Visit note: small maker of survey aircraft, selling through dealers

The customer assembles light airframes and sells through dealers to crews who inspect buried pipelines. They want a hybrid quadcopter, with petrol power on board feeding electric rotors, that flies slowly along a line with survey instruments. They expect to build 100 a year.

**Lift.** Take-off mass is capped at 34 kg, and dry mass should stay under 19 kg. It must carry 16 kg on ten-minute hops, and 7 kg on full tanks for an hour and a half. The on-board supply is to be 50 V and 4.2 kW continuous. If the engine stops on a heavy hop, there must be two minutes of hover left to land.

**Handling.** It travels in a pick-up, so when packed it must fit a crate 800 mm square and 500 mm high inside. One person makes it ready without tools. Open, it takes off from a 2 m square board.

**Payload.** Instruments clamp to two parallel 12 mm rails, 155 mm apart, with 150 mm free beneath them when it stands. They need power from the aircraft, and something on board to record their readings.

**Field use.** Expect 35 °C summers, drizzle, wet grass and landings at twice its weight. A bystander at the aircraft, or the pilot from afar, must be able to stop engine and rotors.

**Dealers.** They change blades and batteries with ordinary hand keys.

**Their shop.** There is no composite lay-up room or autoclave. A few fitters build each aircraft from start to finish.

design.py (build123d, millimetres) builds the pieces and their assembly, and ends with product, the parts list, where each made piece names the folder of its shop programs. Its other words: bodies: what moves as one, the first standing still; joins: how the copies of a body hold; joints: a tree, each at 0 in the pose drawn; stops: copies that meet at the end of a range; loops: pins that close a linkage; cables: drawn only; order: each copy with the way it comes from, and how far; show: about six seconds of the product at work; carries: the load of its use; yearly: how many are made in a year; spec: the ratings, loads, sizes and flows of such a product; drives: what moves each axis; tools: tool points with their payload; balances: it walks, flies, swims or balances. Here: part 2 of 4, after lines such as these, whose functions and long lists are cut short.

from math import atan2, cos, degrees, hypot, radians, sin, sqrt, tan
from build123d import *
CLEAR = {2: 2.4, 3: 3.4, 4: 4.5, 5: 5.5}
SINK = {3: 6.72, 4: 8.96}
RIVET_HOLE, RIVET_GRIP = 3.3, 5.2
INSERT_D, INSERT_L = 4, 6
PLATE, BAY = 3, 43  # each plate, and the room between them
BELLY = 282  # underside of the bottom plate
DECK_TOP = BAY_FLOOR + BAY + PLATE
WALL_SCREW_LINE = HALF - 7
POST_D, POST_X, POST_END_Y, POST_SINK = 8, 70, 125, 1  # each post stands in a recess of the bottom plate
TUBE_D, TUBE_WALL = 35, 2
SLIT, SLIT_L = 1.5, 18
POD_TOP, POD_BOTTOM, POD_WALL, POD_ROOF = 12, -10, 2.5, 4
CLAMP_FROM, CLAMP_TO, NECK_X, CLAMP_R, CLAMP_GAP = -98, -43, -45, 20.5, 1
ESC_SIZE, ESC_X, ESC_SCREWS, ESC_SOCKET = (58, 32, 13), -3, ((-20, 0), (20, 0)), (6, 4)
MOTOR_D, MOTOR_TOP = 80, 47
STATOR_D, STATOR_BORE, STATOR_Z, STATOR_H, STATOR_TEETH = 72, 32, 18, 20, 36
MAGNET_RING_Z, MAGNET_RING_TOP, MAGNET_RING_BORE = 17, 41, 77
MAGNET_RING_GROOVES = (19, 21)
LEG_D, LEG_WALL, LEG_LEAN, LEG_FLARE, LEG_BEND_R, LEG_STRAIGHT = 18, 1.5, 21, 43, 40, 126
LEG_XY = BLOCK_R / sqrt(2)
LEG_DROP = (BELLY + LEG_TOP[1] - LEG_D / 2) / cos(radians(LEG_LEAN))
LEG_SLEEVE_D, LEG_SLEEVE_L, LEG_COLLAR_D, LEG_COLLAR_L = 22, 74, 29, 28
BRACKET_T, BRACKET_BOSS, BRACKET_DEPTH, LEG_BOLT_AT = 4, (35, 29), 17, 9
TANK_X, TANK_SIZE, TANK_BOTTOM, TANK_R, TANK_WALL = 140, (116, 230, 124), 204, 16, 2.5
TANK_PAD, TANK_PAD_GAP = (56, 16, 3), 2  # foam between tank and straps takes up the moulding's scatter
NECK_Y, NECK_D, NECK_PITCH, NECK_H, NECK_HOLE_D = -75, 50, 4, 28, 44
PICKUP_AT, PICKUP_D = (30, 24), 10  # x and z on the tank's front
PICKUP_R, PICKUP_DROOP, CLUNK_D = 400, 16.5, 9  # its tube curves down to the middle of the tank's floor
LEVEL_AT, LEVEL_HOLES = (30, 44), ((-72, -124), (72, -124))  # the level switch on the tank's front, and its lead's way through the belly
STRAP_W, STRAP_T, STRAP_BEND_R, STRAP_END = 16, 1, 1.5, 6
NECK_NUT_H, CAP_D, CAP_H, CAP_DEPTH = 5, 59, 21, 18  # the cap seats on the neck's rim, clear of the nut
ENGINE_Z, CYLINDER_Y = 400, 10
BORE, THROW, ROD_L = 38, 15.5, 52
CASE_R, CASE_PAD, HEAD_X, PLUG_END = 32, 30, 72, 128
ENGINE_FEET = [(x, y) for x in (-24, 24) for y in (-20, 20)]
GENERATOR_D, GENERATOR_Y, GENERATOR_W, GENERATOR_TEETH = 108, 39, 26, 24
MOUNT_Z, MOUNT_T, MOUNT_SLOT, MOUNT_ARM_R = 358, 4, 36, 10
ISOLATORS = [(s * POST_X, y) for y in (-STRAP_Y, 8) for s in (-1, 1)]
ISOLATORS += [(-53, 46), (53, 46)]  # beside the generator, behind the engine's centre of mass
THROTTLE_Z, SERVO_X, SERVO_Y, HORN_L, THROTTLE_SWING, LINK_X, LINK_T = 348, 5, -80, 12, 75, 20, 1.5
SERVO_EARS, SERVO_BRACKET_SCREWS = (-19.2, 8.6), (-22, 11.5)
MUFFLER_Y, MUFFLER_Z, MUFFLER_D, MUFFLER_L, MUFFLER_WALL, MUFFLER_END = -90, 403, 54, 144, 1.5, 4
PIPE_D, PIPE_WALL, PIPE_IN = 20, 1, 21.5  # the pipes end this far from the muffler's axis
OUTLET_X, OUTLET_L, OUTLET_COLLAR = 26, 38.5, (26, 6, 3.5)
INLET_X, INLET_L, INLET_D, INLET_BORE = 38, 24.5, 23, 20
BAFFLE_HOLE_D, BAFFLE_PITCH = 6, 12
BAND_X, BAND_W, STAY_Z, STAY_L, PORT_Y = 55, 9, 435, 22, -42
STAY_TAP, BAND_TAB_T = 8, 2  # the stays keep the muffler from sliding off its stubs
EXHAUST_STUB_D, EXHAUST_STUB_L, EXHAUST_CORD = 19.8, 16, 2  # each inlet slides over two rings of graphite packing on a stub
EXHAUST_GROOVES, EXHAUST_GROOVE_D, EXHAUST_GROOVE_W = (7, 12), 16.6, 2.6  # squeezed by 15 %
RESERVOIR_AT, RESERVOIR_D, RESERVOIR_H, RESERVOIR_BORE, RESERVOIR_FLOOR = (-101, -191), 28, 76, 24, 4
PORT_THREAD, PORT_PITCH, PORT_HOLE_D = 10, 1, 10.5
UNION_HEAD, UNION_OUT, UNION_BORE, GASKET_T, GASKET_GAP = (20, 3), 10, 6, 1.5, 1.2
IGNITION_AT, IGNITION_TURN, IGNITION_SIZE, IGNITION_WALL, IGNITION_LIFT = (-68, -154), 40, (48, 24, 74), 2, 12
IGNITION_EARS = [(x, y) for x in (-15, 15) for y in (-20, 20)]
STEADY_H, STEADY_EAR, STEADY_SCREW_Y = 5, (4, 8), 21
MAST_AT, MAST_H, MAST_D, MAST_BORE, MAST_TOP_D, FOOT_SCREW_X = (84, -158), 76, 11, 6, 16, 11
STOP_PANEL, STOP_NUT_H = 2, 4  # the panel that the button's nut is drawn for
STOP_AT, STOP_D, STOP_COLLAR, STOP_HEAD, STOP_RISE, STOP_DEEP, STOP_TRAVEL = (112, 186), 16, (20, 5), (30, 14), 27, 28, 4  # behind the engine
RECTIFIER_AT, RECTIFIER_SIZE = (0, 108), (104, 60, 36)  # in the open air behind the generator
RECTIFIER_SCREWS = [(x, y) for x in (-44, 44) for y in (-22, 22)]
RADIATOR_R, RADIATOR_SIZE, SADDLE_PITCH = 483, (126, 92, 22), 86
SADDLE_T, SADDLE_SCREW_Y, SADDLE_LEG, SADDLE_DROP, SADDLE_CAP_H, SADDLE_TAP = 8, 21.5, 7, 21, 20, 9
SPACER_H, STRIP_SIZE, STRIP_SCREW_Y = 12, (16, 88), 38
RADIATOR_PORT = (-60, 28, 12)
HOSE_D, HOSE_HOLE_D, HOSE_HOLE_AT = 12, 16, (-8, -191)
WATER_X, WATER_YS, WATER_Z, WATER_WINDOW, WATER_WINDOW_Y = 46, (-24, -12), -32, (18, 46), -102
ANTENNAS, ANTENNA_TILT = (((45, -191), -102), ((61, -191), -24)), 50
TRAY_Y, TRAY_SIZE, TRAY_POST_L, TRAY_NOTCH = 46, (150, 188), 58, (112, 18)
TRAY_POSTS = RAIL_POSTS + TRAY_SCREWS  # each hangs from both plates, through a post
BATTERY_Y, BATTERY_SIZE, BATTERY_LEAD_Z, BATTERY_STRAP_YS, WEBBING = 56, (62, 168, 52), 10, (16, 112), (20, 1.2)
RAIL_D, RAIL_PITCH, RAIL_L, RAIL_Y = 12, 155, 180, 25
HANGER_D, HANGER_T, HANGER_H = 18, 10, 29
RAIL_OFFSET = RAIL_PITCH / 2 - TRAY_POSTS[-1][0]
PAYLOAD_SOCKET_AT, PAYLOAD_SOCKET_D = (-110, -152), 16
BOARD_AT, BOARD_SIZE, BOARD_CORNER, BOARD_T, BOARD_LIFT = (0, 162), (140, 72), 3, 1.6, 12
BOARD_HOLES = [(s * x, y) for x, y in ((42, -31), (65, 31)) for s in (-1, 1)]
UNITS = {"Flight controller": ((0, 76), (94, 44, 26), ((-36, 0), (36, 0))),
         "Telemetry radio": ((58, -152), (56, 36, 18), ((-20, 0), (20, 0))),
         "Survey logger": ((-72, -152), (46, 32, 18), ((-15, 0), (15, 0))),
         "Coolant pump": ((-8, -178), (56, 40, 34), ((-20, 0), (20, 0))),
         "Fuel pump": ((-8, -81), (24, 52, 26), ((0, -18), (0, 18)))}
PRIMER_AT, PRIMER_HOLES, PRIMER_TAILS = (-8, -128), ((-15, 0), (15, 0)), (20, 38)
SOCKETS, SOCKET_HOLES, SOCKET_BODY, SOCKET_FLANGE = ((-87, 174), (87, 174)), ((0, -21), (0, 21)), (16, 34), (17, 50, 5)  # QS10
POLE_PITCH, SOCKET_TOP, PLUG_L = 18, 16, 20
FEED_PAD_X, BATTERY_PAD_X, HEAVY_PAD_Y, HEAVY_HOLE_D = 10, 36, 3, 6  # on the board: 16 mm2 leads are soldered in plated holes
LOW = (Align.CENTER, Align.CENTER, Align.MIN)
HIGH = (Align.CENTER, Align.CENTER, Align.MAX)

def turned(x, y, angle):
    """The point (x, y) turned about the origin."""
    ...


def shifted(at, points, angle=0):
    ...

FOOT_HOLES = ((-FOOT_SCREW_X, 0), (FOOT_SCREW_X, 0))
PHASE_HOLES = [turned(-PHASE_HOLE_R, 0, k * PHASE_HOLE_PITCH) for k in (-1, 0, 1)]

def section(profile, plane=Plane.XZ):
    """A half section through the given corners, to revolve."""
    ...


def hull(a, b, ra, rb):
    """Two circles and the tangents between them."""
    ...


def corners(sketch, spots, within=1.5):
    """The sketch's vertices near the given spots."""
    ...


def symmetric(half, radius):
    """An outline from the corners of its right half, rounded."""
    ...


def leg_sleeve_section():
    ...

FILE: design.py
def make_leg_sleeve():
    with BuildPart() as sleeve:
        revolve(section(leg_sleeve_section()), Axis.Z)
        with Locations((0, 0, LEG_BOLT_AT)):
            Cylinder(CLEAR[4] / 2, LEG_COLLAR_D, rotation=(0, 90, 0), mode=Mode.SUBTRACT)
    return sleeve.part


SKID_END = LEG_XY + (LEG_DROP - LEG_STRAIGHT) * tan(radians(LEG_FLARE))


def make_skid():
    """Two legs and their runner in one tube; y runs down the legs."""
    half = [(LEG_XY, 0), (LEG_XY, LEG_STRAIGHT), (SKID_END, LEG_DROP)]
    with BuildPart() as skid:
        with BuildLine():
            FilletPolyline(*half, *[(-x, y) for x, y in half[::-1]], radius=LEG_BEND_R)
        with BuildSketch(Plane.XZ):
            with Locations((LEG_XY, 0)):
                Circle(LEG_D / 2)
                Circle(LEG_D / 2 - LEG_WALL, mode=Mode.SUBTRACT)
        sweep()
        with Locations((-LEG_XY, LEG_BOLT_AT), (LEG_XY, LEG_BOLT_AT)):
            Cylinder(CLEAR[4] / 2, 2 * LEG_D, rotation=(0, 90, 0), mode=Mode.SUBTRACT)
    return skid.part


# ---------------------------------------------------------------- tanks, tray and rails


def tank_body(inset=0):
    with BuildPart(mode=Mode.PRIVATE) as body:
        with Locations((0, 0, inset)):
            Box(*[size - 2 * inset for size in TANK_SIZE], align=LOW)
        fillet(body.edges(), TANK_R - inset)
    return body.part


def make_fuel_tank():
    with BuildPart() as tank:
        add(tank_body())
        add(tank_body(TANK_WALL), mode=Mode.SUBTRACT)
        with Locations((0, NECK_Y, TANK_SIZE[2])):
            Hole(NECK_HOLE_D / 2, 2 * TANK_WALL)
        with Locations(*[(x, -TANK_SIZE[1] / 2, z) for x, z in (PICKUP_AT, LEVEL_AT)]):
            Cylinder(PICKUP_D / 2, 4 * TANK_WALL, rotation=(90, 0, 0), mode=Mode.SUBTRACT)
    return tank.part


STRAP_DEPTH = BELLY - TANK_BOTTOM + TANK_PAD_GAP
# inside width, inside depth, and the two screws from the tank's middle
CROSS_STRAP = (TANK_SIZE[0] + 2 * TANK_PAD_GAP, STRAP_DEPTH, (POST_X - TANK_X, CLEAR[4]), (WALL_SCREW_LINE - TANK_X, CLEAR[3]))
LONG_STRAP = (TANK_SIZE[1] + 2 * TANK_PAD_GAP, STRAP_DEPTH + STRAP_T, (-POST_END_Y, CLEAR[4]), (POST_END_Y, CLEAR[4]))


def strap(width, depth, left, right):
    """A hat section under the tank; its flanges lie against z = 0."""
    w, t = width / 2, STRAP_T
    start, end = left[0] - STRAP_END, right[0] + STRAP_END
    with BuildPart() as piece:
        with BuildSketch(Plane.XZ) as edge:
            Polygon((start, 0), (start, -t), (-w - t, -t), (-w - t, -depth - t), (w + t, -depth - t), (w + t, -t), (end, -t), (end, 0),
                    (w, 0), (w, -depth), (-w, -depth), (-w, 0), align=None)
            for x, z, radius in ((w, 0, STRAP_BEND_R + t), (w + t, -t, STRAP_BEND_R), (w, -depth, TANK_R), (w + t, -depth - t, TANK_R + t)):
                fillet(corners(edge, [(-x, z), (x, z)], 0.01), radius)
        extrude(amount=STRAP_W / 2, both=True)
        for x, d in (left, right):
            with Locations((x, 0)):
                Hole(d / 2)
    return piece.part


def make_cross_strap():
    return strap(*CROSS_STRAP)


def make_long_strap():
    return strap(*LONG_STRAP)


def make_battery_tray():
    with BuildPart() as tray:
        with BuildSketch():
            RectangleRounded(*TRAY_SIZE, 6)
            with Locations((0, -TRAY_SIZE[1] / 2)):  # under the drain
                RectangleRounded(TRAY_NOTCH[0], 2 * TRAY_NOTCH[1], 12, mode=Mode.SUBTRACT)
            with Locations(*shifted((0, -TRAY_Y), TRAY_POSTS)):
                Circle(CLEAR[4] / 2, mode=Mode.SUBTRACT)
            with Locations(*[(s * (BATTERY_SIZE[0] + 1.5), y - TRAY_Y) for s in (-1, 1) for y in BATTERY_STRAP_YS]):
                SlotOverall(WEBBING[0] + 6, 5, rotation=90, mode=Mode.SUBTRACT)
            with Locations((0, TRAY_NOTCH[1] / 2)):
                with GridLocations(60, 32, 2, 5):
                    SlotOverall(40, 16, mode=Mode.SUBTRACT)
        extrude(amount=PLATE)
    return tray.part


TRAY_POST_TAP = 16


def make_tray_post():
    with BuildPart() as post:
        Cylinder(POST_D / 2, TRAY_POST_L, align=LOW)
        with Locations((0, 0, TRAY_POST_TAP / 2), (0, 0, TRAY_POST_L - TRAY_POST_TAP / 2)):
            Cylinder(4 / 2, TRAY_POST_TAP, mode=Mode.SUBTRACT)
    return post.part


def make_rail_hanger():
    """A slit clamp; the screw that hangs it also draws it shut. Its origin lies on the rail."""
    with BuildPart() as hanger:
        with BuildSketch() as outline:
            Circle(HANGER_D / 2)
            Rectangle(RAIL_OFFSET + HANGER_T / 2, HANGER_D, align=(Align.MIN, Align.CENTER))
            with Locations((RAIL_OFFSET, 0)):
                Rectangle(HANGER_T, HANGER_H, align=(Align.CENTER, Align.MIN))
            fillet(corners(outline, [(RAIL_OFFSET - HANGER_T / 2, HANGER_D / 2)]), 3)
            Circle(RAIL_D / 2 + 0.025, mode=Mode.SUBTRACT)
            Rectangle(2 * RAIL_OFFSET, SLIT, align=(Align.MIN, Align.CENTER), mode=Mode.SUBTRACT)
        extrude(amount=HANGER_T / 2, both=True)
        with Locations((RAIL_OFFSET, 0)):
            Cylinder(CLEAR[4] / 2, 2 * HANGER_H, rotation=(90, 0, 0), mode=Mode.SUBTRACT)
    return hanger.part


def make_payload_rail():
    with BuildPart() as rail:
        Cylinder(RAIL_D / 2, RAIL_L)
        Hole(RAIL_D / 2 - TUBE_WALL)
    return rail.part


def make_power_board():
    with BuildPart() as board:
        with BuildSketch():
            RectangleRounded(*BOARD_SIZE, BOARD_CORNER)
            with Locations(*BOARD_HOLES):
                Circle(3.2 / 2, mode=Mode.SUBTRACT)
            with Locations(*[(s * x, HEAVY_PAD_Y) for s in (-1, 1) for x in (FEED_PAD_X, BATTERY_PAD_X)]):
                Circle(HEAVY_HOLE_D / 2, mode=Mode.SUBTRACT)
        extrude(amount=BOARD_T)
    return board.part


# ---------------------------------------------------------------- engine mount and muffler

SERVO_BRACKET_SPOTS = [(0, SERVO_Y + y) for y in SERVO_BRACKET_SCREWS]


def make_engine_mount():
    """A plate that slides under the crankcase from the front, on both sides of the intake."""
    (x, front), (_, rear), (tail_x, tail), r = *ISOLATORS[1::2], MOUNT_ARM_R
    side, back = ENGINE_FEET[-1][0] + r, ENGINE_FEET[-1][1] + 8
    nose = SERVO_BRACKET_SPOTS[0][1] - 8
    half = [(r, nose), (r, front + r), (side, front + r), (side + r, front - r), (x + r, front - r), (x + r, front + r), (side + 2 * r, front + r), (side, front + 3 * r),
            (side, rear - r), (x + r, rear - r), (x + r, rear + r), (tail_x + r, back), (tail_x + r, tail + r), (tail_x - r, tail + r), (tail_x - r, back),
            (MOUNT_SLOT / 2, back), (MOUNT_SLOT / 2, -MOUNT_SLOT / 2)]
    with BuildPart() as mount:
        with BuildSketch():
            add(symmetric(half, 5.5))
            for size, spots in ((4, ISOLATORS), (5, ENGINE_FEET), (3, SERVO_BRACKET_SPOTS)):
                with Locations(*spots):
                    Circle(CLEAR[size] / 2, mode=Mode.SUBTRACT)
        extrude(amount=MOUNT_T)
    return mount.part


def make_servo_bracket():
    """A frame round the servo's case; its origin lies on the servo's axis."""
    top, middle = MOUNT_Z - THROTTLE_Z, sum(SERVO_EARS) / 2
    with BuildPart() as bracket:
        with BuildSketch(Plane.YZ):
            with Locations((middle, 0)):
                RectangleRounded(42, 2 * top, 2)
                Rectangle(23.6, 13, mode=Mode.SUBTRACT)
            with Locations(*[(y, 0) for y in SERVO_EARS]):
                Circle(1.7 / 2, mode=Mode.SUBTRACT)  # for thread-forming screws
        extrude(amount=SERVO_X, both=True)
        with Locations(*[(0, y, top) for y in SERVO_BRACKET_SCREWS]):
            Hole(INSERT_D / 2, INSERT_L + 0.5)
    return bracket.part


LINK_HOLE = 3.03  # reamed


def make_throttle_link():
    with BuildPart() as link:
        with BuildSketch():
            SlotCenterToCenter(-SERVO_Y, 7)
            with Locations((SERVO_Y / 2, 0), (-SERVO_Y / 2, 0)):
                Circle(LINK_HOLE / 2, mode=Mode.SUBTRACT)
        extrude(amount=LINK_T)
    return link.part


MUFFLER_BORE = MUFFLER_D - 2 * MUFFLER_WALL
MUFFLER_SPIGOT = 3


def make_muffler_shell():
    with BuildPart() as shell:
        Cylinder(MUFFLER_D / 2, MUFFLER_L, rotation=(0, 90, 0))
        Cylinder(MUFFLER_BORE / 2, MUFFLER_L, rotation=(0, 90, 0), mode=Mode.SUBTRACT)
        for x, d, turn in ((OUTLET_X, OUTLET_COLLAR[0], 90), (INLET_X, INLET_D, -90)):
            with Locations((-x, 0), (x, 0)):
                Cylinder(d / 2 + 0.125, MUFFLER_D, rotation=(turn, 0, 0), align=LOW, mode=Mode.SUBTRACT)
    return shell.part


def muffler_end_section():
    outer, spigot = MUFFLER_D / 2, MUFFLER_BORE / 2 - 0.2
    return [(0, MUFFLER_END), (outer - 2, MUFFLER_END), (outer, MUFFLER_END - 2), (outer, 0), (spigot, 0), (spigot, -MUFFLER_SPIGOT),
            (spigot - 2, -MUFFLER_SPIGOT), (spigot - 2, MUFFLER_END - 2), (0, MUFFLER_END - 2)]


def make_muffler_end():
    with BuildPart() as end:
        revolve(section(muffler_end_section()), Axis.Z)
    return end.part


def outlet_section():
    (collar, high, taper), r = OUTLET_COLLAR, PIPE_D / 2
    return [(r - PIPE_WALL, 0), (collar / 2, 0), (collar / 2, high), (r, high + taper), (r, OUTLET_L), (r - PIPE_WALL, OUTLET_L)]


def make_muffler_outlet():
    with BuildPart() as outlet:
        revolve(section(outlet_section()), Axis.Z)
    return outlet.part


def inlet_section():
    bore, r = INLET_BORE / 2, INLET_D / 2
    return [(bore, 0), (r, 0), (r, INLET_L), (bore + 0.7, INLET_L), (bore, INLET_L - 2)]


def make_muffler_inlet():
    with BuildPart() as inlet:
        revolve(section(inlet_section()), Axis.Z)
    return inlet.part


def make_muffler_baffle():
    with BuildPart() as baffle:
        with BuildSketch():
            Rectangle(MUFFLER_L - 2 * MUFFLER_SPIGOT, MUFFLER_BORE - 0.3)
            with GridLocations(BAFFLE_PITCH, BAFFLE_PITCH, 4, 3):
                Circle(BAFFLE_HOLE_D / 2, mode=Mode.SUBTRACT)
        extrude(amount=MUFFLER_WALL)
    return baffle.part


# ---------------------------------------------------------------- on the deck


def make_reservoir():
    with BuildPart() as cup:
        Cylinder(RESERVOIR_D / 2, RESERVOIR_H, align=LOW)
        chamfer(cup.edges().group_by(Axis.Z)[0], 1)
        with Locations((0, 0, RESERVOIR_H)):
            CounterBoreHole(PORT_HOLE_D / 2, RESERVOIR_BORE / 2, RESERVOIR_H - RESERVOIR_FLOOR)
    return cup.part


STEADY_AT = turned(RESERVOIR_AT[0] - IGNITION_AT[0], RESERVOIR_AT[1] - IGNITION_AT[1], -IGNITION_TURN)
STEADY_Z = RESERVOIR_H - IGNITION_LIFT + 2 + STEADY_H / 2


def make_neck_clamp():
    """Half a ring about the reservoir's neck, toward -x, with an ear at each end."""
    thick, high = STEADY_EAR
    with BuildPart() as clamp:
        Cylinder(RESERVOIR_D / 2 + 3, STEADY_H)
        Box(2 * thick, 2 * STEADY_SCREW_Y + high, high)
        split(bisect_by=Plane.YZ, keep=Keep.BOTTOM)
        Hole(RESERVOIR_D / 2 + 0.3)
        with Locations((0, -STEADY_SCREW_Y), (0, STEADY_SCREW_Y)):
            Cylinder(CLEAR[3] / 2, 2 * thick, rotation=(0, 90, 0), mode=Mode.SUBTRACT)
    return clamp.part


def make_ignition_housing():
    """A hood over the ignition unit, with half of the ring that steadies the reservoir's neck."""
    length, width, height = IGNITION_SIZE
    with BuildPart() as hood:
        with BuildSketch():
            RectangleRounded(length, width, 4)
        extrude(amount=height)
        fillet(hood.edges().group_by(Axis.Z)[-1], 2)
        with BuildSketch():
            with Locations(*{(x, 0) for x, _ in IGNITION_EARS}):
                SlotCenterToCenter(2 * IGNITION_EARS[-1][1], 12, rotation=90)
            with Locations(*IGNITION_EARS):
                Circle(CLEAR[3] / 2, mode=Mode.SUBTRACT)
        extrude(amount=PLATE)
        with BuildSketch(Plane.XY.offset(STEADY_Z)):
            add(hull(STEADY_AT, (6 - length / 2, 0), RESERVOIR_D / 2 + 3, 8))
            with Locations(STEADY_AT):
                Circle(RESERVOIR_D / 2 + 0.3, mode=Mode.SUBTRACT)
                Rectangle(RESERVOIR_D, 2 * RESERVOIR_D, align=(Align.MAX, Align.CENTER), mode=Mode.SUBTRACT)
        extrude(amount=STEADY_H / 2, both=True)
        with Locations(Location((*STEADY_AT, STEADY_Z), (0, 0, 180))):
            add(make_neck_clamp())
        with BuildSketch():
            RectangleRounded(length - 2 * IGNITION_WALL, width - 2 * IGNITION_WALL, 2)
        extrude(amount=height - IGNITION_WALL, mode=Mode.SUBTRACT)
    return hood.part


def make_antenna_mast():
    stem, top = MAST_D / 2, MAST_TOP_D / 2
    with BuildPart() as mast:
        with BuildSketch():
            RectangleRounded(2 * FOOT_SCREW_X + 8, 20, 5)
            with Locations(*FOOT_HOLES):
                Circle(CLEAR[3] / 2, mode=Mode.SUBTRACT)
        extrude(amount=PLATE + 1)
        with BuildSketch(Plane.XZ):
            with BuildLine():
                Polyline((top, MAST_H - 2), (top, MAST_H), (0, MAST_H), (0, 0), (stem + 1, 0), (stem + 1, 20), (stem, 23), (stem, MAST_H - 22))
                TangentArc((stem, MAST_H - 22), (top, MAST_H - 2), tangent=(0, 1))
            make_face()
        revolve(axis=Axis.Z)
        Hole(MAST_BORE / 2)
    return mast.part


def make_mast_clip():
    """A hooked clip on a foot."""
    with BuildPart() as clip:
        with BuildSketch():
            RectangleRounded(2 * FOOT_SCREW_X + 14, 14, 3)
            with Locations(*FOOT_HOLES):
                Circle(CLEAR[3] / 2, mode=Mode.SUBTRACT)
        extrude(amount=PLATE + 1)
        with BuildSketch(Plane.XZ.offset(-4)):
            Polygon((-2, 0), (14, 0), (14, 8), (8, 14), (-12, 19), (-12, 12), (-2, 9), align=None)
        extrude(amount=-5)
    return clip.part


# ---------------------------------------------------------------- radiator mounts

SADDLE_SCREWS = ((-SADDLE_SCREW_Y, 0), (SADDLE_SCREW_Y, 0))
STRIP_HOLES = ((0, -STRIP_SCREW_Y), (0, STRIP_SCREW_Y))


def saddle(height):
    """Half a ring with two legs along +y; z runs along the tube."""
    inner = SADDLE_SCREW_Y - SADDLE_LEG / 2
    with BuildPart() as piece:
        with BuildSketch() as outline:
            Circle(CLAMP_R)
            with Locations(*SADDLE_SCREWS):
                Rectangle(SADDLE_LEG, 2 * height)
            fillet(corners(outline, [(s * inner, sqrt(CLAMP_R**2 - inner**2)) for s in (-1, 1)]), 2.2)
            Circle(TUBE_D / 2, mode=Mode.SUBTRACT)
            with Locations((0, CLAMP_GAP / 2)):
                Rectangle(4 * CLAMP_R, 4 * CLAMP_R, align=(Align.CENTER, Align.MAX), mode=Mode.SUBTRACT)
        extrude(amount=SADDLE_T / 2, both=True)
    return piece.part


def make_radiator_saddle():
    with BuildPart() as lower:
        add(saddle(SADDLE_DROP))
        with Locations(*[(x, y) for x, _ in SADDLE_SCREWS for y in (CLAMP_GAP / 2, SADDLE_DROP)]):
            Cylinder(3 / 2, 2 * SADDLE_TAP, rotation=(90, 0, 0), mode=Mode.SUBTRACT)
    return lower.part


def make_saddle_cap():
    with BuildPart() as upper:
        add(saddle(SADDLE_CAP_H))
        with Locations(*SADDLE_SCREWS):
            Cylinder(CLEAR[3] / 2, 4 * SADDLE_CAP_H, rotation=(90, 0, 0), mode=Mode.SUBTRACT)
    return upper.part


def make_radiator_strip():
    with BuildPart() as strip:
        with BuildSketch():
            RectangleRounded(*STRIP_SIZE, 3)
            with Locations(*STRIP_HOLES):
                Circle(CLEAR[3] / 2, mode=Mode.SUBTRACT)
        extrude(amount=PLATE)
        with Locations(*[(0, y, PLATE) for y, _ in SADDLE_SCREWS]):
            CounterSinkHole(CLEAR[3] / 2, SINK[3] / 2, PLATE, 90)
    return strip.part


# ---------------------------------------------------------------- standard parts

CAP_HEAD = {2: (3.8, 2, 1.5), 3: (5.5, 3, 2.5), 4: (7, 4, 3), 5: (8.5, 5, 4)}  # ISO 4762: across, high, key
BUTTON_HEAD = {3: (5.7, 1.65, 2), 4: (7.6, 2.2, 2.5)}  # ISO 7380


def screw(size):
    """A screw by its catalogue name, such as ISO4762 M4x12."""
    standard, thread = size.split()
    d, length = (int(n) for n in thread[1:].split("x"))
    if standard == "ISO4762":
        across, high, key = CAP_HEAD[d]
        head = [(d / 2, 0), (across / 2, 0), (across / 2, 0.9 * high), (0.45 * across, high), (0, high)]
    elif standard == "ISO7380":
        across, high, key = BUTTON_HEAD[d]
        head = [(d / 2, 0), (across / 2, 0), (across / 2, 0.15 * high), (0.38 * across, 0.7 * high), (0.22 * across, high), (0, high)]
    else:
        high, key = 0, BUTTON_HEAD[d][2]
        head = [(d / 2, (d - SINK[d]) / 2), (SINK[d] / 2, 0), (0, 0)]
    with BuildPart() as piece:
        revolve(section([(0, -length), (0.39 * d, -length), (d / 2, 0.11 * d - length), *head]), Axis.Z)
        with BuildSketch(Plane.XY.offset(high)):
            RegularPolygon(key / 2, 6, major_radius=False)
        extrude(amount=-0.4 * d, mode=Mode.SUBTRACT)
    return piece.part


def nut(d, flats, high, collar=0):
    with BuildPart() as piece:
        with BuildSketch():
            RegularPolygon(flats / 2, 6, major_radius=False)
        extrude(amount=high)
        if collar:
            Cylinder(0.47 * flats, high + collar, align=LOW)
        Hole(d / 2)
    return piece.part


def ring(outer, bore, high):
    with BuildPart() as piece:
        Cylinder(outer / 2, high, align=LOW)
        Hole(bore / 2)
    return piece.part


def lathed(profile):
    with BuildPart() as piece:
        revolve(section(profile), Axis.Z)
    return piece.part


def shoulder_screw(d, length, thread, reach):
    return lathed([(0, -reach), (thread / 2, -reach), (thread / 2, 0), (d / 2, 0), (d / 2, length), (0.875 * d, length),
                   (0.875 * d, length + 0.6 * d), (0.7 * d, length + 0.75 * d), (0, length + 0.75 * d)])


def make_rivet():
    """A blind rivet as set, with the stump of its mandrel."""
    return lathed([(1, 1.3), (2.2, 1.05), (3.35, 0.45), (3.35, 0), (1.6, 0), (1.6, -RIVET_GRIP), (2.3, -RIVET_GRIP - 1.3),
                   (1.7, -RIVET_GRIP - 3.2), (0, -RIVET_GRIP - 3.2), (0, 0.4), (1, 0.4)])


def o_ring(bore, cord):
    with BuildPart() as piece:
        Torus((bore + cord) / 2, cord / 2)
    return piece.part


def exhaust_seal():
    """One turn of square packing cord with scarfed ends, as it lies in its groove before the inlet squeezes it."""
    return Pos(0, 0, -EXHAUST_CORD / 2) * ring(EXHAUST_GROOVE_D + 2 * EXHAUST_CORD, EXHAUST_GROOVE_D, EXHAUST_CORD)


EXTERNAL_CIRCLIP_T = 1  # ring thickness
EXTERNAL_CIRCLIP_LUG = 3.3  # height of the lugs, across the ring
EXTERNAL_CIRCLIP_B = 1.8  # ring's width opposite the gap
EXTERNAL_CIRCLIP_HOLE = 1.7  # plier holes
EXTERNAL_CIRCLIP_WIDE = 3.4  # width of a lug, along the ring
EXTERNAL_CIRCLIP_GROOVE = 11.5  # groove diameter
EXTERNAL_CIRCLIP_GAP = 3.3  # gap between the lugs, fitted


def make_external_circlip_ring():
    inner = EXTERNAL_CIRCLIP_GROOVE / 2  # it sits on the groove's floor
    across = EXTERNAL_CIRCLIP_GAP / 2 + EXTERNAL_CIRCLIP_WIDE / 2  # from the middle to a plier hole
    with BuildPart() as ring:
        with BuildSketch() as flat:
            with Locations((0, 0.2 * EXTERNAL_CIRCLIP_B)):
                Circle(inner + 0.8 * EXTERNAL_CIRCLIP_B)  # off centre: the ring thins towards its lugs
            with Locations((-across, -0.6 * inner), (across, -0.6 * inner)):
                Rectangle(EXTERNAL_CIRCLIP_WIDE, inner + EXTERNAL_CIRCLIP_LUG, align=(Align.CENTER, Align.MAX))
            Circle(inner + EXTERNAL_CIRCLIP_LUG, mode=Mode.INTERSECT)
            Circle(inner, mode=Mode.SUBTRACT)
            Rectangle(EXTERNAL_CIRCLIP_GAP, inner + 2 * EXTERNAL_CIRCLIP_LUG, align=(Align.CENTER, Align.MAX), mode=Mode.SUBTRACT)
            fillet(flat.vertices(), 0.15 * EXTERNAL_CIRCLIP_B)
            down = sqrt((inner + EXTERNAL_CIRCLIP_LUG - EXTERNAL_CIRCLIP_HOLE) ** 2 - across**2)
            with Locations((-across, -down), (across, -down)):
                Circle(EXTERNAL_CIRCLIP_HOLE / 2, mode=Mode.SUBTRACT)  # for the pliers
        extrude(amount=EXTERNAL_CIRCLIP_T)
    return ring.part


UNION_NUT_Z = -(GASKET_GAP + RESERVOIR_FLOOR + PLATE)
UNION_END = UNION_NUT_Z - BAY - PLATE - UNION_OUT


def make_reservoir_union():
    """A long tank union through both plates, so that no joint lies in the bay. Its head bears on the gasket at z = 0, and a key in its bore holds it."""
    (head, high), r, bore = UNION_HEAD, PORT_THREAD / 2, UNION_BORE / 2
    with BuildPart() as union:
        revolve(section([(bore, high), (head / 2, high), (head / 2, 0), (r, 0), (r, UNION_END + 0.6), (r - 0.6, UNION_END), (bore, UNION_END)]), Axis.Z)
        with BuildSketch(Plane.XY.offset(high)):
            RegularPolygon(bore + 0.1, 6, major_radius=False)
        extrude(amount=-6, mode=Mode.SUBTRACT)
    return union.part


def make_stop_body():
    """Its collar seats on the deck at z = 0."""
    (collar, high), r = STOP_COLLAR, STOP_D / 2
    return lathed([(0, -9.5), (r, -9.5), (r, 0), (collar / 2, 0), (collar / 2, high - 1), (collar / 2 - 1, high), (6.7, high), (6.7, 0), (0, 0)])


def make_stop_head():
    across, high = STOP_HEAD
    with BuildPart() as head:
        with Locations((0, 0, STOP_RISE)):
            Cylinder(across / 2, high, align=HIGH)
            fillet(head.edges().group_by(Axis.Z)[-1], high / 2)
            Cylinder(6.6, STOP_RISE - STOP_TRAVEL, align=HIGH)
    return head.part


def make_stop_nut():
    across = STOP_COLLAR[0]
    with BuildPart() as ring_nut:
        with Locations((0, 0, -STOP_PANEL - STOP_NUT_H / 2)):
            Cylinder(across / 2, STOP_NUT_H)
            with PolarLocations(across / 2, 12):
                Cylinder(0.05 * across, STOP_NUT_H, mode=Mode.SUBTRACT)
            Cylinder(STOP_D / 2, STOP_NUT_H, mode=Mode.SUBTRACT)
    return ring_nut.part


def make_stop_contacts():
    with BuildPart() as contacts:
        with BuildSketch(Plane.XY.offset(-9.5)):
            RectangleRounded(STOP_COLLAR[0], STOP_COLLAR[0], 2)
        extrude(amount=9.5 - STOP_DEEP)
        with Locations((0, 0, -STOP_DEEP)):
            with GridLocations(8.8, 13.3, 2, 2):  # solder tabs
                Box(2.8, 0.5, 6, align=HIGH)
    return contacts.part


def make_payload_socket():
    """Its flange lies on the bottom plate at z = 0; the plug comes from below."""
    r = PAYLOAD_SOCKET_D / 2
    return lathed([(0, 7.5), (r, 7.5), (r, 2.5), (r + 1.5, 2.5), (r + 1.5, 0), (r, 0), (r, -11.5), (r - 1.4, -11.5), (r - 1.4, -3), (0, -3)])


def worm_clip(d, width):
    """A hose clip about z, its screw housing toward -y."""
    with BuildPart() as clip:
        Cylinder(d / 2 + 0.6, width)
        with Locations((0, -d / 2 - 0.4 * width)):
            Cylinder(0.3 * width, 2.2 * width, rotation=(0, 90, 0))
            Box(1.3 * width, 0.8 * width, 0.8 * width)
        Hole(d / 2)
    return clip.part

# ---------------------------------------------------------------- rotor drives, bought


def coils(teeth, inner, outer, z, high, overhang):
    """The windings of a stator: a coil round each tooth, tied by a ring of crossover wire."""
    width = 0.92 * radians(360 / teeth) * inner
    with BuildPart(mode=Mode.PRIVATE) as winding:
        with BuildSketch(Plane.YZ.offset(inner)):
            with Locations((0, z + high / 2)):
                SlotOverall(high + 2 * overhang - 2, width, rotation=90)
        with BuildSketch(Plane.YZ.offset(outer)):
            with Locations((0, z + high / 2)):
                SlotOverall(high + 2 * overhang, width * outer / inner, rotation=90)
        coil = loft(ruled=True, mode=Mode.PRIVATE)
        with PolarLocations(0, teeth):
            add(coil)
        with Locations((0, 0, z + high / 2)):
            Cylinder(inner + 1.5, high + overhang)
            Cylinder(inner - 1, high + overhang, mode=Mode.SUBTRACT)
    return winding.part


def make_motor_stator():
    with BuildPart() as stator:
        with BuildSketch(Plane.XY.offset(STATOR_Z)):
            Circle(STATOR_D / 2)
            Circle(STATOR_BORE / 2, mode=Mode.SUBTRACT)
            with PolarLocations(STATOR_D / 2, STATOR_TEETH, 180 / STATOR_TEETH):
                Rectangle(4, 1.5, mode=Mode.SUBTRACT)
        extrude(amount=STATOR_H)
        with BuildSketch(Plane.XY.offset(STATOR_Z - 2)):  # coil ends
            with PolarLocations(28.5, STATOR_TEETH):
                Rectangle(10, 3.6)
        extrude(amount=STATOR_H + 4)
    return stator.part


def make_magnet_ring():
    with BuildPart() as rotor:
        with Locations((0, 0, MAGNET_RING_Z)):
            Cylinder(MOTOR_D / 2, MAGNET_RING_TOP - MAGNET_RING_Z, align=LOW)
        Hole(MAGNET_RING_BORE / 2)
        with Locations(*[(0, 0, z) for z in MAGNET_RING_GROOVES]):
            add(ring(MOTOR_D + 1, MOTOR_D - 0.8, 0.8), mode=Mode.SUBTRACT)
        with BuildSketch(Plane.XY.offset(STATOR_Z)):  # 42 magnets
            with PolarLocations(STATOR_D / 2 + 1.7, 42):
                Rectangle(2.6, 4.4)
        extrude(amount=STATOR_H)
    return rotor.part


def unit(size, holes, plugs=(), fins=0):
    """A cased unit on z = 0, with tapped holes in its seat; plugs: middle and size of each socket."""
    length, width, high = size
    with BuildPart() as box:
        with BuildSketch():
            RectangleRounded(length, width, 3)
        extrude(amount=high)
        chamfer(box.edges().group_by(Axis.Z)[-1], 1)
        if fins:
            with Locations((0, 0, high)):
                with GridLocations((length - 6) / fins, 0, fins, 1):
                    Box(0.6 * (length - 6) / fins, width, 0.4 * high, align=HIGH, mode=Mode.SUBTRACT)
        for at, socket in plugs:
            with Locations(at):
                Box(*socket)
        if holes:
            with Locations(*holes):
                Cylinder(3 / 2, 7, align=LOW, mode=Mode.SUBTRACT)
    return box.part


def make_speed_controller():
    """The motor's three pins plug into its top as the cover goes on. Its own leads are potted in, and end in bullet plugs that pass the pod's grommet."""
    with BuildPart() as controller:
        add(unit(ESC_SIZE, ESC_SCREWS, [((-ESC_SIZE[0] / 2, 0, -POD_BOTTOM), (2, 8, 12))]))
        with Locations(*[(x - ESC_X, y, ESC_SIZE[2]) for x, y in PHASE_HOLES]):
            Cylinder(ESC_SOCKET[0] / 2, ESC_SOCKET[1], align=LOW)
    return controller.part


def avionics(name):
    _, size, holes = UNITS[name]
    return unit(size, holes, [((0, s * size[1] / 2, size[2] - 6), (size[0] - 12, 2, 7)) for s in (-1, 1)])


def make_fuel_pump():
    _, (width, length, high), holes = UNITS["Fuel pump"]
    with BuildPart() as pump:
        Box(width, length, 8, align=LOW)
        with Locations((0, 0, high - 11)):
            Cylinder(11, length - 4, rotation=(90, 0, 0))
            Cylinder(1.5, length + 14, rotation=(90, 0, 0))  # hose tails
        for s in (-1, 1):
            with Locations((0, s * (length / 2 + 4), high - 11)):
                Cone(1.9, 1.5, 3, rotation=(-s * 90, 0, 0), align=LOW)  # barb
        with Locations(*holes):
            Cylinder(3 / 2, 7, align=LOW, mode=Mode.SUBTRACT)
    return pump.part


PUMP_OUTLETS, PUMP_OUTLET_Z, PUMP_INLET_L = (-14, 14), 23, 14


def make_coolant_pump():
    """Its inlet tail screws out, so that it comes away through the front wall."""
    at, size, holes = UNITS["Coolant pump"]
    with BuildPart() as pump:
        add(unit(size, holes))
        with Locations(*[(x, size[1] / 2, PUMP_OUTLET_Z) for x in PUMP_OUTLETS]):
            Cylinder(3.5, 18, rotation=(90, 0, 0))
        with Locations((HOSE_HOLE_AT[0] - at[0], HOSE_HOLE_AT[1] - at[1])):
            Cylinder(4, PUMP_INLET_L, align=HIGH)
    return pump.part


def make_fuel_primer():
    reach, high = PRIMER_TAILS
    with BuildPart() as primer:
        Box(2 * reach, reach, 8, align=LOW)
        add(lathed([(0, -8), (1.5, -8), (1.5, 0), (10, 0), (10, high + 6), (7, high + 12), (0, high + 14)]))
        with Locations((0, 0, high)):
            Cylinder(1.5, 2 * reach, rotation=(0, 90, 0))  # a tail for each tank
        with Locations(*PRIMER_HOLES):
            Cylinder(3 / 2, 7, align=LOW, mode=Mode.SUBTRACT)
    return primer.part


def make_generator_controller():
    """The phases come in low on its front; the screw clamps for the bus stand behind, under a cover."""
    half = RECTIFIER_SIZE[1] / 2
    return unit(RECTIFIER_SIZE, RECTIFIER_SCREWS, [((0, -half, 7), (60, 4, 10)), ((0, half - 1, 18), (36, 6, 26))], fins=14)


def make_battery():
    return unit(BATTERY_SIZE, (), [((0, BATTERY_SIZE[1] / 2, BATTERY_LEAD_Z), (28, 2, 12))])


def make_battery_socket():
    """Its flange seats under the tray at z = 0; the solder cups point up."""
    with BuildPart() as socket:
        with BuildSketch():
            RectangleRounded(*SOCKET_FLANGE[:2], 3)
            with Locations(*SOCKET_HOLES):
                Circle(3 / 2, mode=Mode.SUBTRACT)
        extrude(amount=-SOCKET_FLANGE[2])
        with BuildSketch():
            RectangleRounded(*SOCKET_BODY, 2.5)
        extrude(amount=SOCKET_TOP - 4)
        with GridLocations(0, POLE_PITCH, 1, 2):
            Cylinder(4.5, SOCKET_TOP, align=LOW)
    return socket.part


def make_battery_plug():
    with BuildPart() as plug:
        with BuildSketch():
            RectangleRounded(*SOCKET_BODY, 2.5)
        extrude(amount=-PLUG_L)
    return plug.part


def make_battery_strap():
    width, thick = WEBBING
    with BuildPart() as band:
        with BuildSketch(Plane.XZ):
            with Locations((0, (BATTERY_SIZE[2] - PLATE) / 2)):
                RectangleRounded(2 * (BATTERY_SIZE[0] + thick), BATTERY_SIZE[2] + PLATE + 2 * thick, thick)
                Rectangle(2 * BATTERY_SIZE[0], BATTERY_SIZE[2] + PLATE, mode=Mode.SUBTRACT)
        extrude(amount=width / 2, both=True)
    return band.part


# ---------------------------------------------------------------- engine and generator, bought as one set

CRANK_WEB_R, JOURNAL_D, CRANKPIN_D, MAIN_BEARING_Y, WRIST_D = 24, 15, 12, 23, 9
PISTON_X = sqrt(ROD_L**2 - THROW**2)  # at half stroke
ROTOR_BACK = GENERATOR_Y + GENERATOR_W
STATOR_YS = (GENERATOR_Y + 2, ROTOR_BACK - 10)
NIPPLE_X, NIPPLE_Y, NIPPLE_TOP = 62, -11, 27
ALONG_Y, ALONG_X = (-90, 0, 0), (0, 90, 0)


def make_crankcase():
    foot = MOUNT_Z + MOUNT_T - ENGINE_Z
    with BuildPart() as case:
        with Locations((0, -34, 0)):
            Cylinder(CASE_R, 62, rotation=ALONG_Y, align=LOW)
        with BuildSketch(Plane.XZ.offset(34)):
            RegularPolygon(29, 8, rotation=22.5)
        with BuildSketch(Plane.XZ.offset(44)):
            RegularPolygon(23, 8, rotation=22.5)
        loft(ruled=True)
        with Locations((0, -50, 0)):
            Cylinder(17, 10, rotation=ALONG_Y, align=LOW)
        Cylinder(20, STATOR_YS[1], rotation=ALONG_Y, align=LOW)  # carries the stator
        for s in (-1, 1):
            with BuildSketch(Plane.YZ):
                with Locations((s * CYLINDER_Y, 0)):
                    RectangleRounded(46, 48, 8)
            extrude(amount=s * CASE_PAD)
            with Locations((s * 20.5, -3, 26)):  # bolt bosses along the split
                Cylinder(5.5, 60, rotation=ALONG_Y)
            with Locations((s * 20.5, -33, 26)):
                Cylinder(2, 12, rotation=ALONG_Y, mode=Mode.SUBTRACT)
        with Locations(*[(x, y, foot) for x, y in ENGINE_FEET]):
            Cylinder(6, 24, align=LOW)
            Cylinder(5 / 2, 10, align=LOW, mode=Mode.SUBTRACT)
        with Locations((0, 0, -28)):
            Box(30, 30, 8, align=HIGH)  # reed valve seat
        Box(2 * CASE_PAD, 4 * ROTOR_BACK, 4 * CASE_R, mode=Mode.INTERSECT)
        Cylinder(CRANK_WEB_R + 2.5, 2 * MAIN_BEARING_Y, rotation=ALONG_Y, mode=Mode.SUBTRACT)
        Cylinder(16, 2 * MAIN_BEARING_Y + 18, rotation=ALONG_Y, mode=Mode.SUBTRACT)
        with Locations((0, -46, 0)):
            Cylinder(12, 92, rotation=ALONG_Y, align=LOW, mode=Mode.SUBTRACT)
        Cylinder(JOURNAL_D / 2 + 1, ROTOR_BACK, rotation=ALONG_Y, align=LOW, mode=Mode.SUBTRACT)
        Cylinder(8, 40, align=HIGH, mode=Mode.SUBTRACT)
        for s in (-1, 1):
            with Locations((0, s * CYLINDER_Y, 0)):
                Cylinder(BORE / 2, CASE_PAD, rotation=(0, s * 90, 0), align=LOW, mode=Mode.SUBTRACT)
    return case.part


def cylinder(s):
    """The water-jacketed cylinder on side s, with its exhaust stub toward the muffler."""
    y, out, port_z, stay_z = s * CYLINDER_Y, (0, s * 90, 0), MUFFLER_Z - ENGINE_Z, STAY_Z - ENGINE_Z
    with BuildPart() as barrel:
        with BuildSketch(Plane.YZ.offset(s * CASE_PAD)):
            with Locations((y, 0)):
                RectangleRounded(48, 50, 9)
        extrude(amount=s * 5)
        with Locations((s * CASE_PAD, y, 0)):
            Cylinder(22.5, 30, rotation=out, align=LOW)
        with Locations((s * 44, y, 0)):  # transfer ports
            Box(19, 20, 52)
        with Locations((s * 53, y, 0)):
            Cylinder(26.5, HEAD_X - 53, rotation=out, align=LOW)
        with BuildSketch(Plane.XZ.offset(-PORT_Y)):
            add(hull((s * INLET_X, port_z), (s * BAND_X, stay_z), 11, 5))
        extrude(amount=-4)
        with Locations((s * BAND_X, PORT_Y, stay_z)):
            Cylinder(5, STAY_TAP, rotation=ALONG_Y, align=LOW)
        with BuildSketch(Plane.XZ.offset(-PORT_Y - 4)):
            with Locations((s * (INLET_X + 3), port_z)):
                Circle(11)
        extrude(amount=PORT_Y + 4 - y)
        with Locations(Location((s * INLET_X, PORT_Y, port_z), (90, 0, 0))):
            Cylinder(EXHAUST_STUB_D / 2, EXHAUST_STUB_L, align=LOW)
            with Locations(*[(0, 0, z - EXHAUST_GROOVE_W / 2) for z in EXHAUST_GROOVES]):
                add(ring(INLET_D, EXHAUST_GROOVE_D, EXHAUST_GROOVE_W), mode=Mode.SUBTRACT)
        with Locations((s * NIPPLE_X, y + NIPPLE_Y, 0)):
            Cylinder(4.5, NIPPLE_TOP, align=LOW)
        with Locations(*[(s * WATER_X, v, 0) for v in WATER_YS]):  # water tails
            Cylinder(3.5, -WATER_Z, align=HIGH)
        with Locations(Location((s * 55, y, 0), out)):
            add(ring(49, 43, 14), mode=Mode.SUBTRACT)
        with Locations((s * NIPPLE_X, y + NIPPLE_Y, NIPPLE_TOP)):
            Cylinder(1.5, 7, align=HIGH, mode=Mode.SUBTRACT)
        with Locations((0, y, 0)):
            Cylinder(BORE / 2, HEAD_X, rotation=out, align=LOW, mode=Mode.SUBTRACT)
        with Locations((s * INLET_X, y, port_z)):
            Cylinder(7, 80, rotation=ALONG_Y, align=HIGH, mode=Mode.SUBTRACT)
        with Locations((s * BAND_X, PORT_Y, stay_z)):
            Cylinder(4 / 2, STAY_TAP, rotation=ALONG_Y, align=LOW, mode=Mode.SUBTRACT)
    return barrel.part


HEAD_L, HEAD_FIN_PITCH = 24, 6


def make_cylinder_head():
    """Its origin lies on the joint face; x points away from the crank."""
    with BuildPart() as head:
        with BuildSketch(Plane.YZ):
            RectangleRounded(52, 54, 17)
        extrude(amount=HEAD_L)
        chamfer(head.edges().group_by(Axis.X)[-1], 4)
        with Locations(*[(HEAD_L, 0, (k + 0.5) * HEAD_FIN_PITCH) for k in range(-4, 4)]):
            Box(2 * HEAD_L - 10, 60, 3.4, mode=Mode.SUBTRACT)
        Cylinder(21, 14, rotation=ALONG_X, align=LOW)
        Cylinder(10, HEAD_L - 3, rotation=ALONG_X, align=LOW)
        with Locations(*[(0, u * 16.5, v * 16.5) for u in (-1, 1) for v in (-1, 1)]):  # head bolts
            Cylinder(3.8, HEAD_L - 3, rotation=ALONG_X, align=LOW)
        Cylinder(BORE / 2, 9, rotation=ALONG_X, align=LOW, mode=Mode.SUBTRACT)
        Cylinder(10, 12, rotation=ALONG_X, align=LOW, mode=Mode.SUBTRACT)
        Cylinder(10 / 2, HEAD_L, rotation=ALONG_X, align=LOW, mode=Mode.SUBTRACT)  # M10 x 1 spark plug
        with Locations((HEAD_L - 3, 0, 0)):
            Cylinder(10.5, 4, rotation=ALONG_X, align=LOW, mode=Mode.SUBTRACT)
    return head.part


def make_spark_plug():
    """The plug with its shielded cap, along z from the head's joint face."""
    seat, end = HEAD_L - 3, PLUG_END - HEAD_X
    with BuildPart() as plug:
        revolve(section([(0, 12), (5, 12), (5, seat), (6.5, seat), (6.5, seat + 8), (8, seat + 8), (8, seat + 15), (7.2, seat + 16),
                         (7.2, end - 2), (5.5, end), (0, end)]), Axis.Z)
        with BuildSketch(Plane.XY.offset(seat + 1.5)):
            RegularPolygon(7, 6, major_radius=False)
        extrude(amount=5)
    return plug.part


BOOT_X, BOOT_DIP, BOOT_L = 120, 24, 42


def make_crankshaft():
    with BuildPart() as crank:
        for s, end in ((-1, 42), (1, ROTOR_BACK)):
            with Locations((0, s * (MAIN_BEARING_Y - 3.75), 0)):
                Cylinder(CRANK_WEB_R, 5.5, rotation=ALONG_Y)
            with Locations((0, s * (MAIN_BEARING_Y - 2), 0)):
                Cylinder(JOURNAL_D / 2, end - MAIN_BEARING_Y + 2, rotation=(-s * 90, 0, 0), align=LOW)
                Cylinder(JOURNAL_D / 2 + 2, 2, rotation=(-s * 90, 0, 0), align=LOW)
            with Locations((0, s * CYLINDER_Y, s * THROW)):
                Cylinder(CRANKPIN_D / 2, 16, rotation=ALONG_Y)
        with BuildSketch(Plane.XZ):
            SlotCenterToCenter(2 * THROW, 17, rotation=90)
        extrude(amount=3.5, both=True)
    return crank.part


def make_connecting_rod():
    """From the big end, at its origin, along x; the needle cages are drawn as part of its eyes."""
    with BuildPart() as rod:
        with BuildSketch(Plane.XZ):
            add(hull((0, 0), (ROD_L, 0), 5.5, 4))
        extrude(amount=2.5, both=True)
        for x, outer, pin in ((0, 9.5, CRANKPIN_D), (ROD_L, 7.5, WRIST_D)):
            with Locations((x, 0, 0)):
                Cylinder(outer, 12.8, rotation=ALONG_Y)
                Cylinder(pin / 2 + 0.025, 14, rotation=ALONG_Y, mode=Mode.SUBTRACT)
    return rod.part


def make_piston():
    """With its wrist pin, at the origin; the crown faces +x."""
    r = BORE / 2 - 0.04
    with BuildPart() as piston:
        revolve(section([(-11, r - 2), (-11, r), (7, r), (7, r - 1), (8, r - 1), (8, r), (12, r), (12, 0), (9, 0), (9, r - 3), (2, r - 2)], Plane.XY), Axis.X)
        with Locations((0, -11.5, 0), (0, 11.5, 0)):
            Cylinder(7, 10, rotation=ALONG_Y)
        Cylinder(WRIST_D / 2, 2 * r - 2, rotation=ALONG_Y)
    return piston.part


def make_generator_stator():
    """About z, from the front face of its stack."""
    with BuildPart() as stator:
        with BuildSketch():
            Circle(47.5)
            Circle(44.5, mode=Mode.SUBTRACT)
            with PolarLocations(47, GENERATOR_TEETH, 180 / GENERATOR_TEETH):
                Rectangle(8, 2.4, mode=Mode.SUBTRACT)
            with PolarLocations(35, GENERATOR_TEETH):
                Rectangle(21, 3.6)
            Circle(26)
            Circle(20, mode=Mode.SUBTRACT)
        extrude(amount=STATOR_YS[1] - STATOR_YS[0])
    return stator.part


def make_generator_winding():
    with BuildPart() as winding:
        add(coils(GENERATOR_TEETH, 29, 43.5, 0, STATOR_YS[1] - STATOR_YS[0], 5))
        add(make_generator_stator(), mode=Mode.SUBTRACT)
    return winding.part


def make_generator_rotor():
    """The open cup, about z from its rim."""
    r, w = GENERATOR_D / 2, GENERATOR_W
    with BuildPart() as cup:
        revolve(section([(r - 3, 0), (r - 1, 0), (r, 1), (r, w - 3), (r - 3, w), (JOURNAL_D / 2, w), (JOURNAL_D / 2, w - 9), (14, w - 9), (14, w - 3), (r - 3, w - 3)]), Axis.Z)
        with PolarLocations(33, 6):
            Hole(10)
    return cup.part


def make_generator_magnets():
    with BuildPart() as magnets:
        Cylinder(GENERATOR_D / 2 - 3, GENERATOR_W - 9, align=LOW)
        Hole(48.2)
        with PolarLocations(48, 28):
            Box(4.5, 2, 2 * GENERATOR_W, mode=Mode.SUBTRACT)
    return magnets.part


def make_throttle_body():
    """Its origin lies on the throttle shaft; the air filter hangs below."""
    top = ENGINE_Z - 36 - THROTTLE_Z
    with BuildPart() as body:
        with Locations((0, 0, top)):
            Box(30, 30, top + 14, align=HIGH)
        with Locations((0, 0, -14)):
            Cylinder(13, 8, align=HIGH)
        with Locations((0, 0, -22)):
            Cylinder(25, 26, align=HIGH)
        with Locations((PRIMER_AT[0], -22, 4)):
            Cylinder(1.5, 9, rotation=ALONG_Y, align=LOW)  # fuel tail
        with Locations((0, 0, top)):
            Hole(8, top + 44)
        Cylinder(2.05, 30, rotation=ALONG_X, mode=Mode.SUBTRACT)
    return body.part


def make_throttle():
    """Shaft along x, butterfly, and a lever that hangs down."""
    with BuildPart() as throttle:
        with Locations((-14, 0, 0)):
            Cylinder(2, 14 + LINK_X, rotation=ALONG_X, align=LOW)
        Cylinder(7.8, 1, rotation=(THROTTLE_SWING / 2, 0, 0))
        with BuildSketch(Plane.YZ.offset(15.1)):
            add(hull((0, 0), (0, -HORN_L), 4.5, 3))
            with Locations((0, -HORN_L)):
                Circle(2 / 2, mode=Mode.SUBTRACT)
        extrude(amount=LINK_X - 15.1)
    return throttle.part


def make_servo_case():
    """The output's axis is x; the ears seat on x = 0."""
    middle = sum(SERVO_EARS) / 2
    with BuildPart() as case:
        with BuildSketch(Plane.YZ.offset(-15.9)):
            with Locations((middle, 0)):
                RectangleRounded(22.8, 12.2, 0.6)
        extrude(amount=22.7)
        with BuildSketch(Plane.YZ):
            with Locations((middle, 0)):
                RectangleRounded(32.3, 12.2, 1)
            with Locations(*[(y, 0) for y in SERVO_EARS]):
                Circle(CLEAR[2] / 2, mode=Mode.SUBTRACT)
        extrude(amount=2.5)
        Cylinder(5.8, 10.8, rotation=ALONG_X, align=LOW)
        with Locations((7, 0, 0)):
            Cylinder(2.45, 4, rotation=ALONG_X, align=LOW, mode=Mode.SUBTRACT)
    return case.part


def make_servo_horn():
    with BuildPart() as horn:
        with Locations((7.1, 0, 0)):
            Cylinder(2.4, 5, rotation=ALONG_X, align=LOW)
        with BuildSketch(Plane.YZ.offset(11)):
            add(hull((0, 0), (0, -HORN_L), 3.6, 3))
            with Locations((0, -HORN_L)):
                Circle(2 / 2, mode=Mode.SUBTRACT)
        extrude(amount=LINK_X - SERVO_X - 11)
    return horn.part


ISOLATOR_H, ISOLATOR_TAP = MOUNT_Z - DECK_TOP, 8


def make_isolator():
    h, tap = ISOLATOR_H, ISOLATOR_TAP
    with BuildPart() as isolator:
        with BuildSketch(Plane.XZ):
            with BuildLine():
                Polyline((9, 3), (9, 0), (2, 0), (2, tap), (0, tap), (0, h - tap), (2, h - tap), (2, h), (9, h), (9, h - 3))
                ThreePointArc((9, h - 3), (5.5, h / 2), (9, 3))
            make_face()
        revolve(axis=Axis.Z)
    return isolator.part


def make_muffler_band():
    """A band about x, with an upright tab for its stay."""
    tab_y, tab_z = PORT_Y - STAY_L - MUFFLER_Y, STAY_Z - MUFFLER_Z
    with BuildPart() as band:
        Cylinder(MUFFLER_D / 2 + 0.6, BAND_W, rotation=ALONG_X)
        with Locations((0, tab_y, 0)):
            Box(BAND_W, BAND_TAB_T, tab_z + 4.5, align=(Align.CENTER, Align.MAX, Align.MIN))
        Cylinder(MUFFLER_D / 2, BAND_W, rotation=ALONG_X, mode=Mode.SUBTRACT)
        with Locations((0, tab_y, tab_z)):
            Cylinder(CLEAR[4] / 2, 4 * BAND_TAB_T, rotation=ALONG_Y, mode=Mode.SUBTRACT)
    return band.part


# ---------------------------------------------------------------- fuel, coolant and antennas, bought


def grommet(hole, wall):
    bore, waist, lip = hole / 2 - 1, hole / 2, hole / 2 + 0.9
    return lathed([(bore, -1), (lip - 0.5, -1), (lip, 0), (waist, 0), (waist, wall), (lip, wall), (lip - 0.5, wall + 1), (bore, wall + 1)])


def edge_trim(window, radius):
    with BuildPart() as trim:
        for z, high, grow in ((-1, 1, 1), (0, PLATE, 0), (PLATE, 1, 1)):
            with BuildSketch(Plane.XY.offset(z)):
                RectangleRounded(*[size + 2 * grow for size in window], radius + grow)
                RectangleRounded(*[size - 2 for size in window], radius - 1, mode=Mode.SUBTRACT)
            extrude(amount=high)
    return trim.part


def make_tank_pad():
    with BuildPart() as pad:
        Box(*TANK_PAD, align=LOW)
    return pad.part


def make_tank_neck():
    spigot, bore = NECK_HOLE_D / 2 - 0.1, NECK_HOLE_D / 2 - 2
    return lathed([(bore, -4), (spigot - 0.6, -4), (spigot, -3), (spigot, 0), (NECK_D / 2, 0), (NECK_D / 2, NECK_H - 1), (NECK_D / 2 - 1, NECK_H), (bore, NECK_H)])


def make_filler_cap():
    r = CAP_D / 2
    with BuildPart() as cap:
        Cylinder(r - 1.5, CAP_H, align=LOW)
        fillet(cap.edges().group_by(Axis.Z)[-1], 4)
        with PolarLocations(r - 2, 10):
            Cylinder(2, CAP_H - 5, align=LOW)
        Cylinder(NECK_D / 2, CAP_DEPTH, align=LOW, mode=Mode.SUBTRACT)
    return cap.part


def tank_grommet(bore):
    """Drawn oversize, as it is before fitting; the tank's wall lies below z = 0."""
    r = PICKUP_D / 2 + 0.4
    return [(bore, -5), (r - 1, -5), (r, -4), (r, 0), (8, 0), (8, 3), (bore, 3)]


def make_fuel_pickup():
    """Inside the tank its tube curves toward -x, and ends in a weighted filter."""
    bend, clunk = Axis((-PICKUP_R, 0, 0), (0, 1, 0)), 3
    with BuildPart() as pickup:
        add(lathed(tank_grommet(2)))
        for d, start, mode in ((7, 0, Mode.ADD), (CLUNK_D, PICKUP_DROOP - clunk, Mode.ADD), (4, 0, Mode.SUBTRACT)):
            with BuildSketch(Plane(bend.position).rotated((0, start, 0))):
                with Locations((PICKUP_R, 0)):
                    Circle(d / 2)
            revolve(axis=bend, revolution_arc=PICKUP_DROOP - start, mode=mode)
    return pickup.part


def make_level_switch():
    with BuildPart() as switch:
        add(lathed(tank_grommet(0)))
        add(lathed([(0, -9), (3, -6), (3, 0), (6, 3), (6, 9), (0, 9)]))
    return switch.part


def make_pickup_elbow():
    """It swivels on the pickup; its hose tail points along +x."""
    with BuildPart() as elbow:
        add(lathed([(0, 3), (3, 3), (3, 12), (0, 12)]))
        with Locations((0, 0, 9)):
            Cylinder(1.5, 12, rotation=ALONG_X, align=LOW)
            Cylinder(1, 12, rotation=ALONG_X, align=LOW, mode=Mode.SUBTRACT)
        Cylinder(2, 10.5, align=LOW, mode=Mode.SUBTRACT)
    return elbow.part


def make_filler_neck():
    """Its spigot goes into the reservoir, whose rim lies at z = 0."""
    spigot = RESERVOIR_BORE / 2 - 0.04
    return lathed([(spigot - 2, -12), (spigot, -12), (spigot, 0), (RESERVOIR_D / 2, 0), (RESERVOIR_D / 2, 11), (15.5, 13), (15.5, 24),
                   (17, 24), (17, 27), (spigot - 2, 27)])


def make_pressure_cap():
    with BuildPart() as cap:
        with BuildSketch(Plane.XY.offset(22)):
            Circle(19.5)
            SlotOverall(50, 15)
        extrude(amount=9)
        with Locations((0, 0, 31)):
            Cylinder(17, 2.5, align=LOW)
        with Locations((0, 0, 22)):
            Cylinder(15.6, 2, align=LOW, mode=Mode.SUBTRACT)
        with Locations((0, 0, 24)):
            Cylinder(17.05, 3, align=LOW, mode=Mode.SUBTRACT)
    return cap.part


CROSS_DROP, CROSS_TAIL = 24, 32
# The left tail is an elbow, set to point down and a little rearward, so that its hose lies in a wide loop when the arm is folded
ELBOW_X, ELBOW_R, ELBOW_ANGLE, ELBOW_SET = 12, 6, 45, 25
ELBOW_MOUTH = Pos(-ELBOW_X, 0, -CROSS_DROP) * Rot(ELBOW_SET, 0, 0) * Rot(0, -90 - ELBOW_ANGLE, 0) * Pos(0, 0, CROSS_TAIL - ELBOW_X)


def make_coolant_cross():
    """The body of a branch fitting, which hangs on the reservoir's union; the belly lies at z = 0."""
    with BuildPart() as body:
        with Locations((0, 0, -CROSS_DROP)):
            Cylinder(9, 22)
            Cylinder(5, 22, mode=Mode.SUBTRACT)
            Cylinder(5, 22, rotation=ALONG_X, mode=Mode.SUBTRACT)
    return body.part


def make_cross_tails():
    right_mouth, low_mouth = (Location((0, 0, -CROSS_DROP), (0, turn, 0)) * Pos(0, 0, CROSS_TAIL) for turn in (90, 180))
    with BuildPart() as tails:
        with BuildSketch(Plane.XY.offset(-1)):  # swivel nut
            RegularPolygon(9, 6, major_radius=False)
        extrude(amount=12 - CROSS_DROP)
        with BuildLine() as through:
            FilletPolyline(right_mouth.position, (-ELBOW_X, 0, -CROSS_DROP), ELBOW_MOUTH.position, radius=ELBOW_R)
        with BuildSketch(Plane(right_mouth)):
            Circle(5)
        sweep(path=through.line)
        with Locations((0, 0, -CROSS_DROP)):
            Cylinder(5, CROSS_TAIL, align=HIGH)
            Cylinder(5, CROSS_DROP, align=LOW)
        with Locations(*on([right_mouth, ELBOW_MOUTH, low_mouth], Pos(0, 0, -8))):  # hose ends with their clips
            Cylinder(7.2, 7)
            Cylinder(6, 16)
        with BuildSketch(Plane(right_mouth)):
            Circle(3)
        sweep(path=through.line, mode=Mode.SUBTRACT)
        Hole(UNION_BORE / 2)
        Cylinder(PORT_THREAD / 2, UNION_OUT, align=HIGH, mode=Mode.SUBTRACT)
    return tails.part


RADIATOR_HOLES = [(u * SADDLE_PITCH / 2, y) for u in (-1, 1) for _, y in STRIP_HOLES]
RADIATOR_TAIL, RADIATOR_SIDE_SCREW = 26, 38


def make_radiator():
    """Its top lies at z = 0; x runs along the arm."""
    length, width, high = RADIATOR_SIZE
    port_x, port_y, port_z = RADIATOR_PORT
    with BuildPart() as radiator:
        Box(length, width, high, align=HIGH)
        fillet(radiator.edges(), 4)
        with Locations(*[(0, s * (width / 2 - 6), 0) for s in (-1, 1)]):  # side channels
            Box(100, 12, high + 3, align=HIGH)
        with Locations(*[(0, s * width / 2, -high / 2 - 1) for s in (-1, 1)]):
            Box(84, 6, high - 10, mode=Mode.SUBTRACT)
        with Locations(*[(0, s * (width / 2 - 3), -high / 2 - 1) for s in (-1, 1)]):  # a bar between the two screws of each channel
            Box(2 * RADIATOR_SIDE_SCREW - 6, 4, 4)
        with GridLocations(0, 6.2, 1, 13):  # air ways between the flat tubes
            Box(68, 4, 3 * high, mode=Mode.SUBTRACT)
        with Locations((0, 0, -high / 2)):
            with GridLocations(4, 0, 16, 1):  # fins
                Box(0.6, width - 10, high - 4)
        with Locations((port_x + 2, -port_y, -3), (port_x + 2, port_y, -3)):
            Cylinder(6.5, port_z + 10, align=LOW)
        with Locations(*RADIATOR_HOLES):
            Hole(3 / 2, 7)
    return radiator.part


def make_radiator_side_screw():
    return lathed([(0, 0), (2.5, 0), (2.5, 1), (1.5, 1.8), (0, 1.8)])


def make_radiator_tail():
    """A hose tail with the hose's end and clip, along z from the elbow."""
    with BuildPart() as tail:
        add(lathed([(3, 0), (4.5, 0), (4.5, 2), (6, 2), (6, 7), (7, 7), (7, 13), (6, 13), (6, RADIATOR_TAIL - 6.5), (3, RADIATOR_TAIL - 6.5)]))
        with Locations((7.5, 0, 10)):
            Cylinder(2.2, 10, rotation=ALONG_Y)
    return tail.part


def make_satellite_antenna():
    return lathed([(0, 0), (26, 0), (28.5, 1.5), (28.5, 8), (27, 10), (14, 11.5), (14, 11), (0, 11)])


WHIP_DROP, WHIP_L = 20, 130


def make_whip_antenna():
    """The jack seats under the plate at z = 0; the whip leans toward +x."""
    with BuildPart() as antenna:
        Cylinder(6.35 / 2, 9, align=LOW)
        Cylinder(5.5, WHIP_DROP, align=HIGH)
        with Locations(Location((0, 0, -WHIP_DROP), (0, 180 - ANTENNA_TILT, 0))):
            Sphere(6)
            add(lathed([(0, 0), (5.2, 0), (5.2, 50), (2.4, WHIP_L - 2), (1.5, WHIP_L), (0, WHIP_L)]))
    return antenna.part
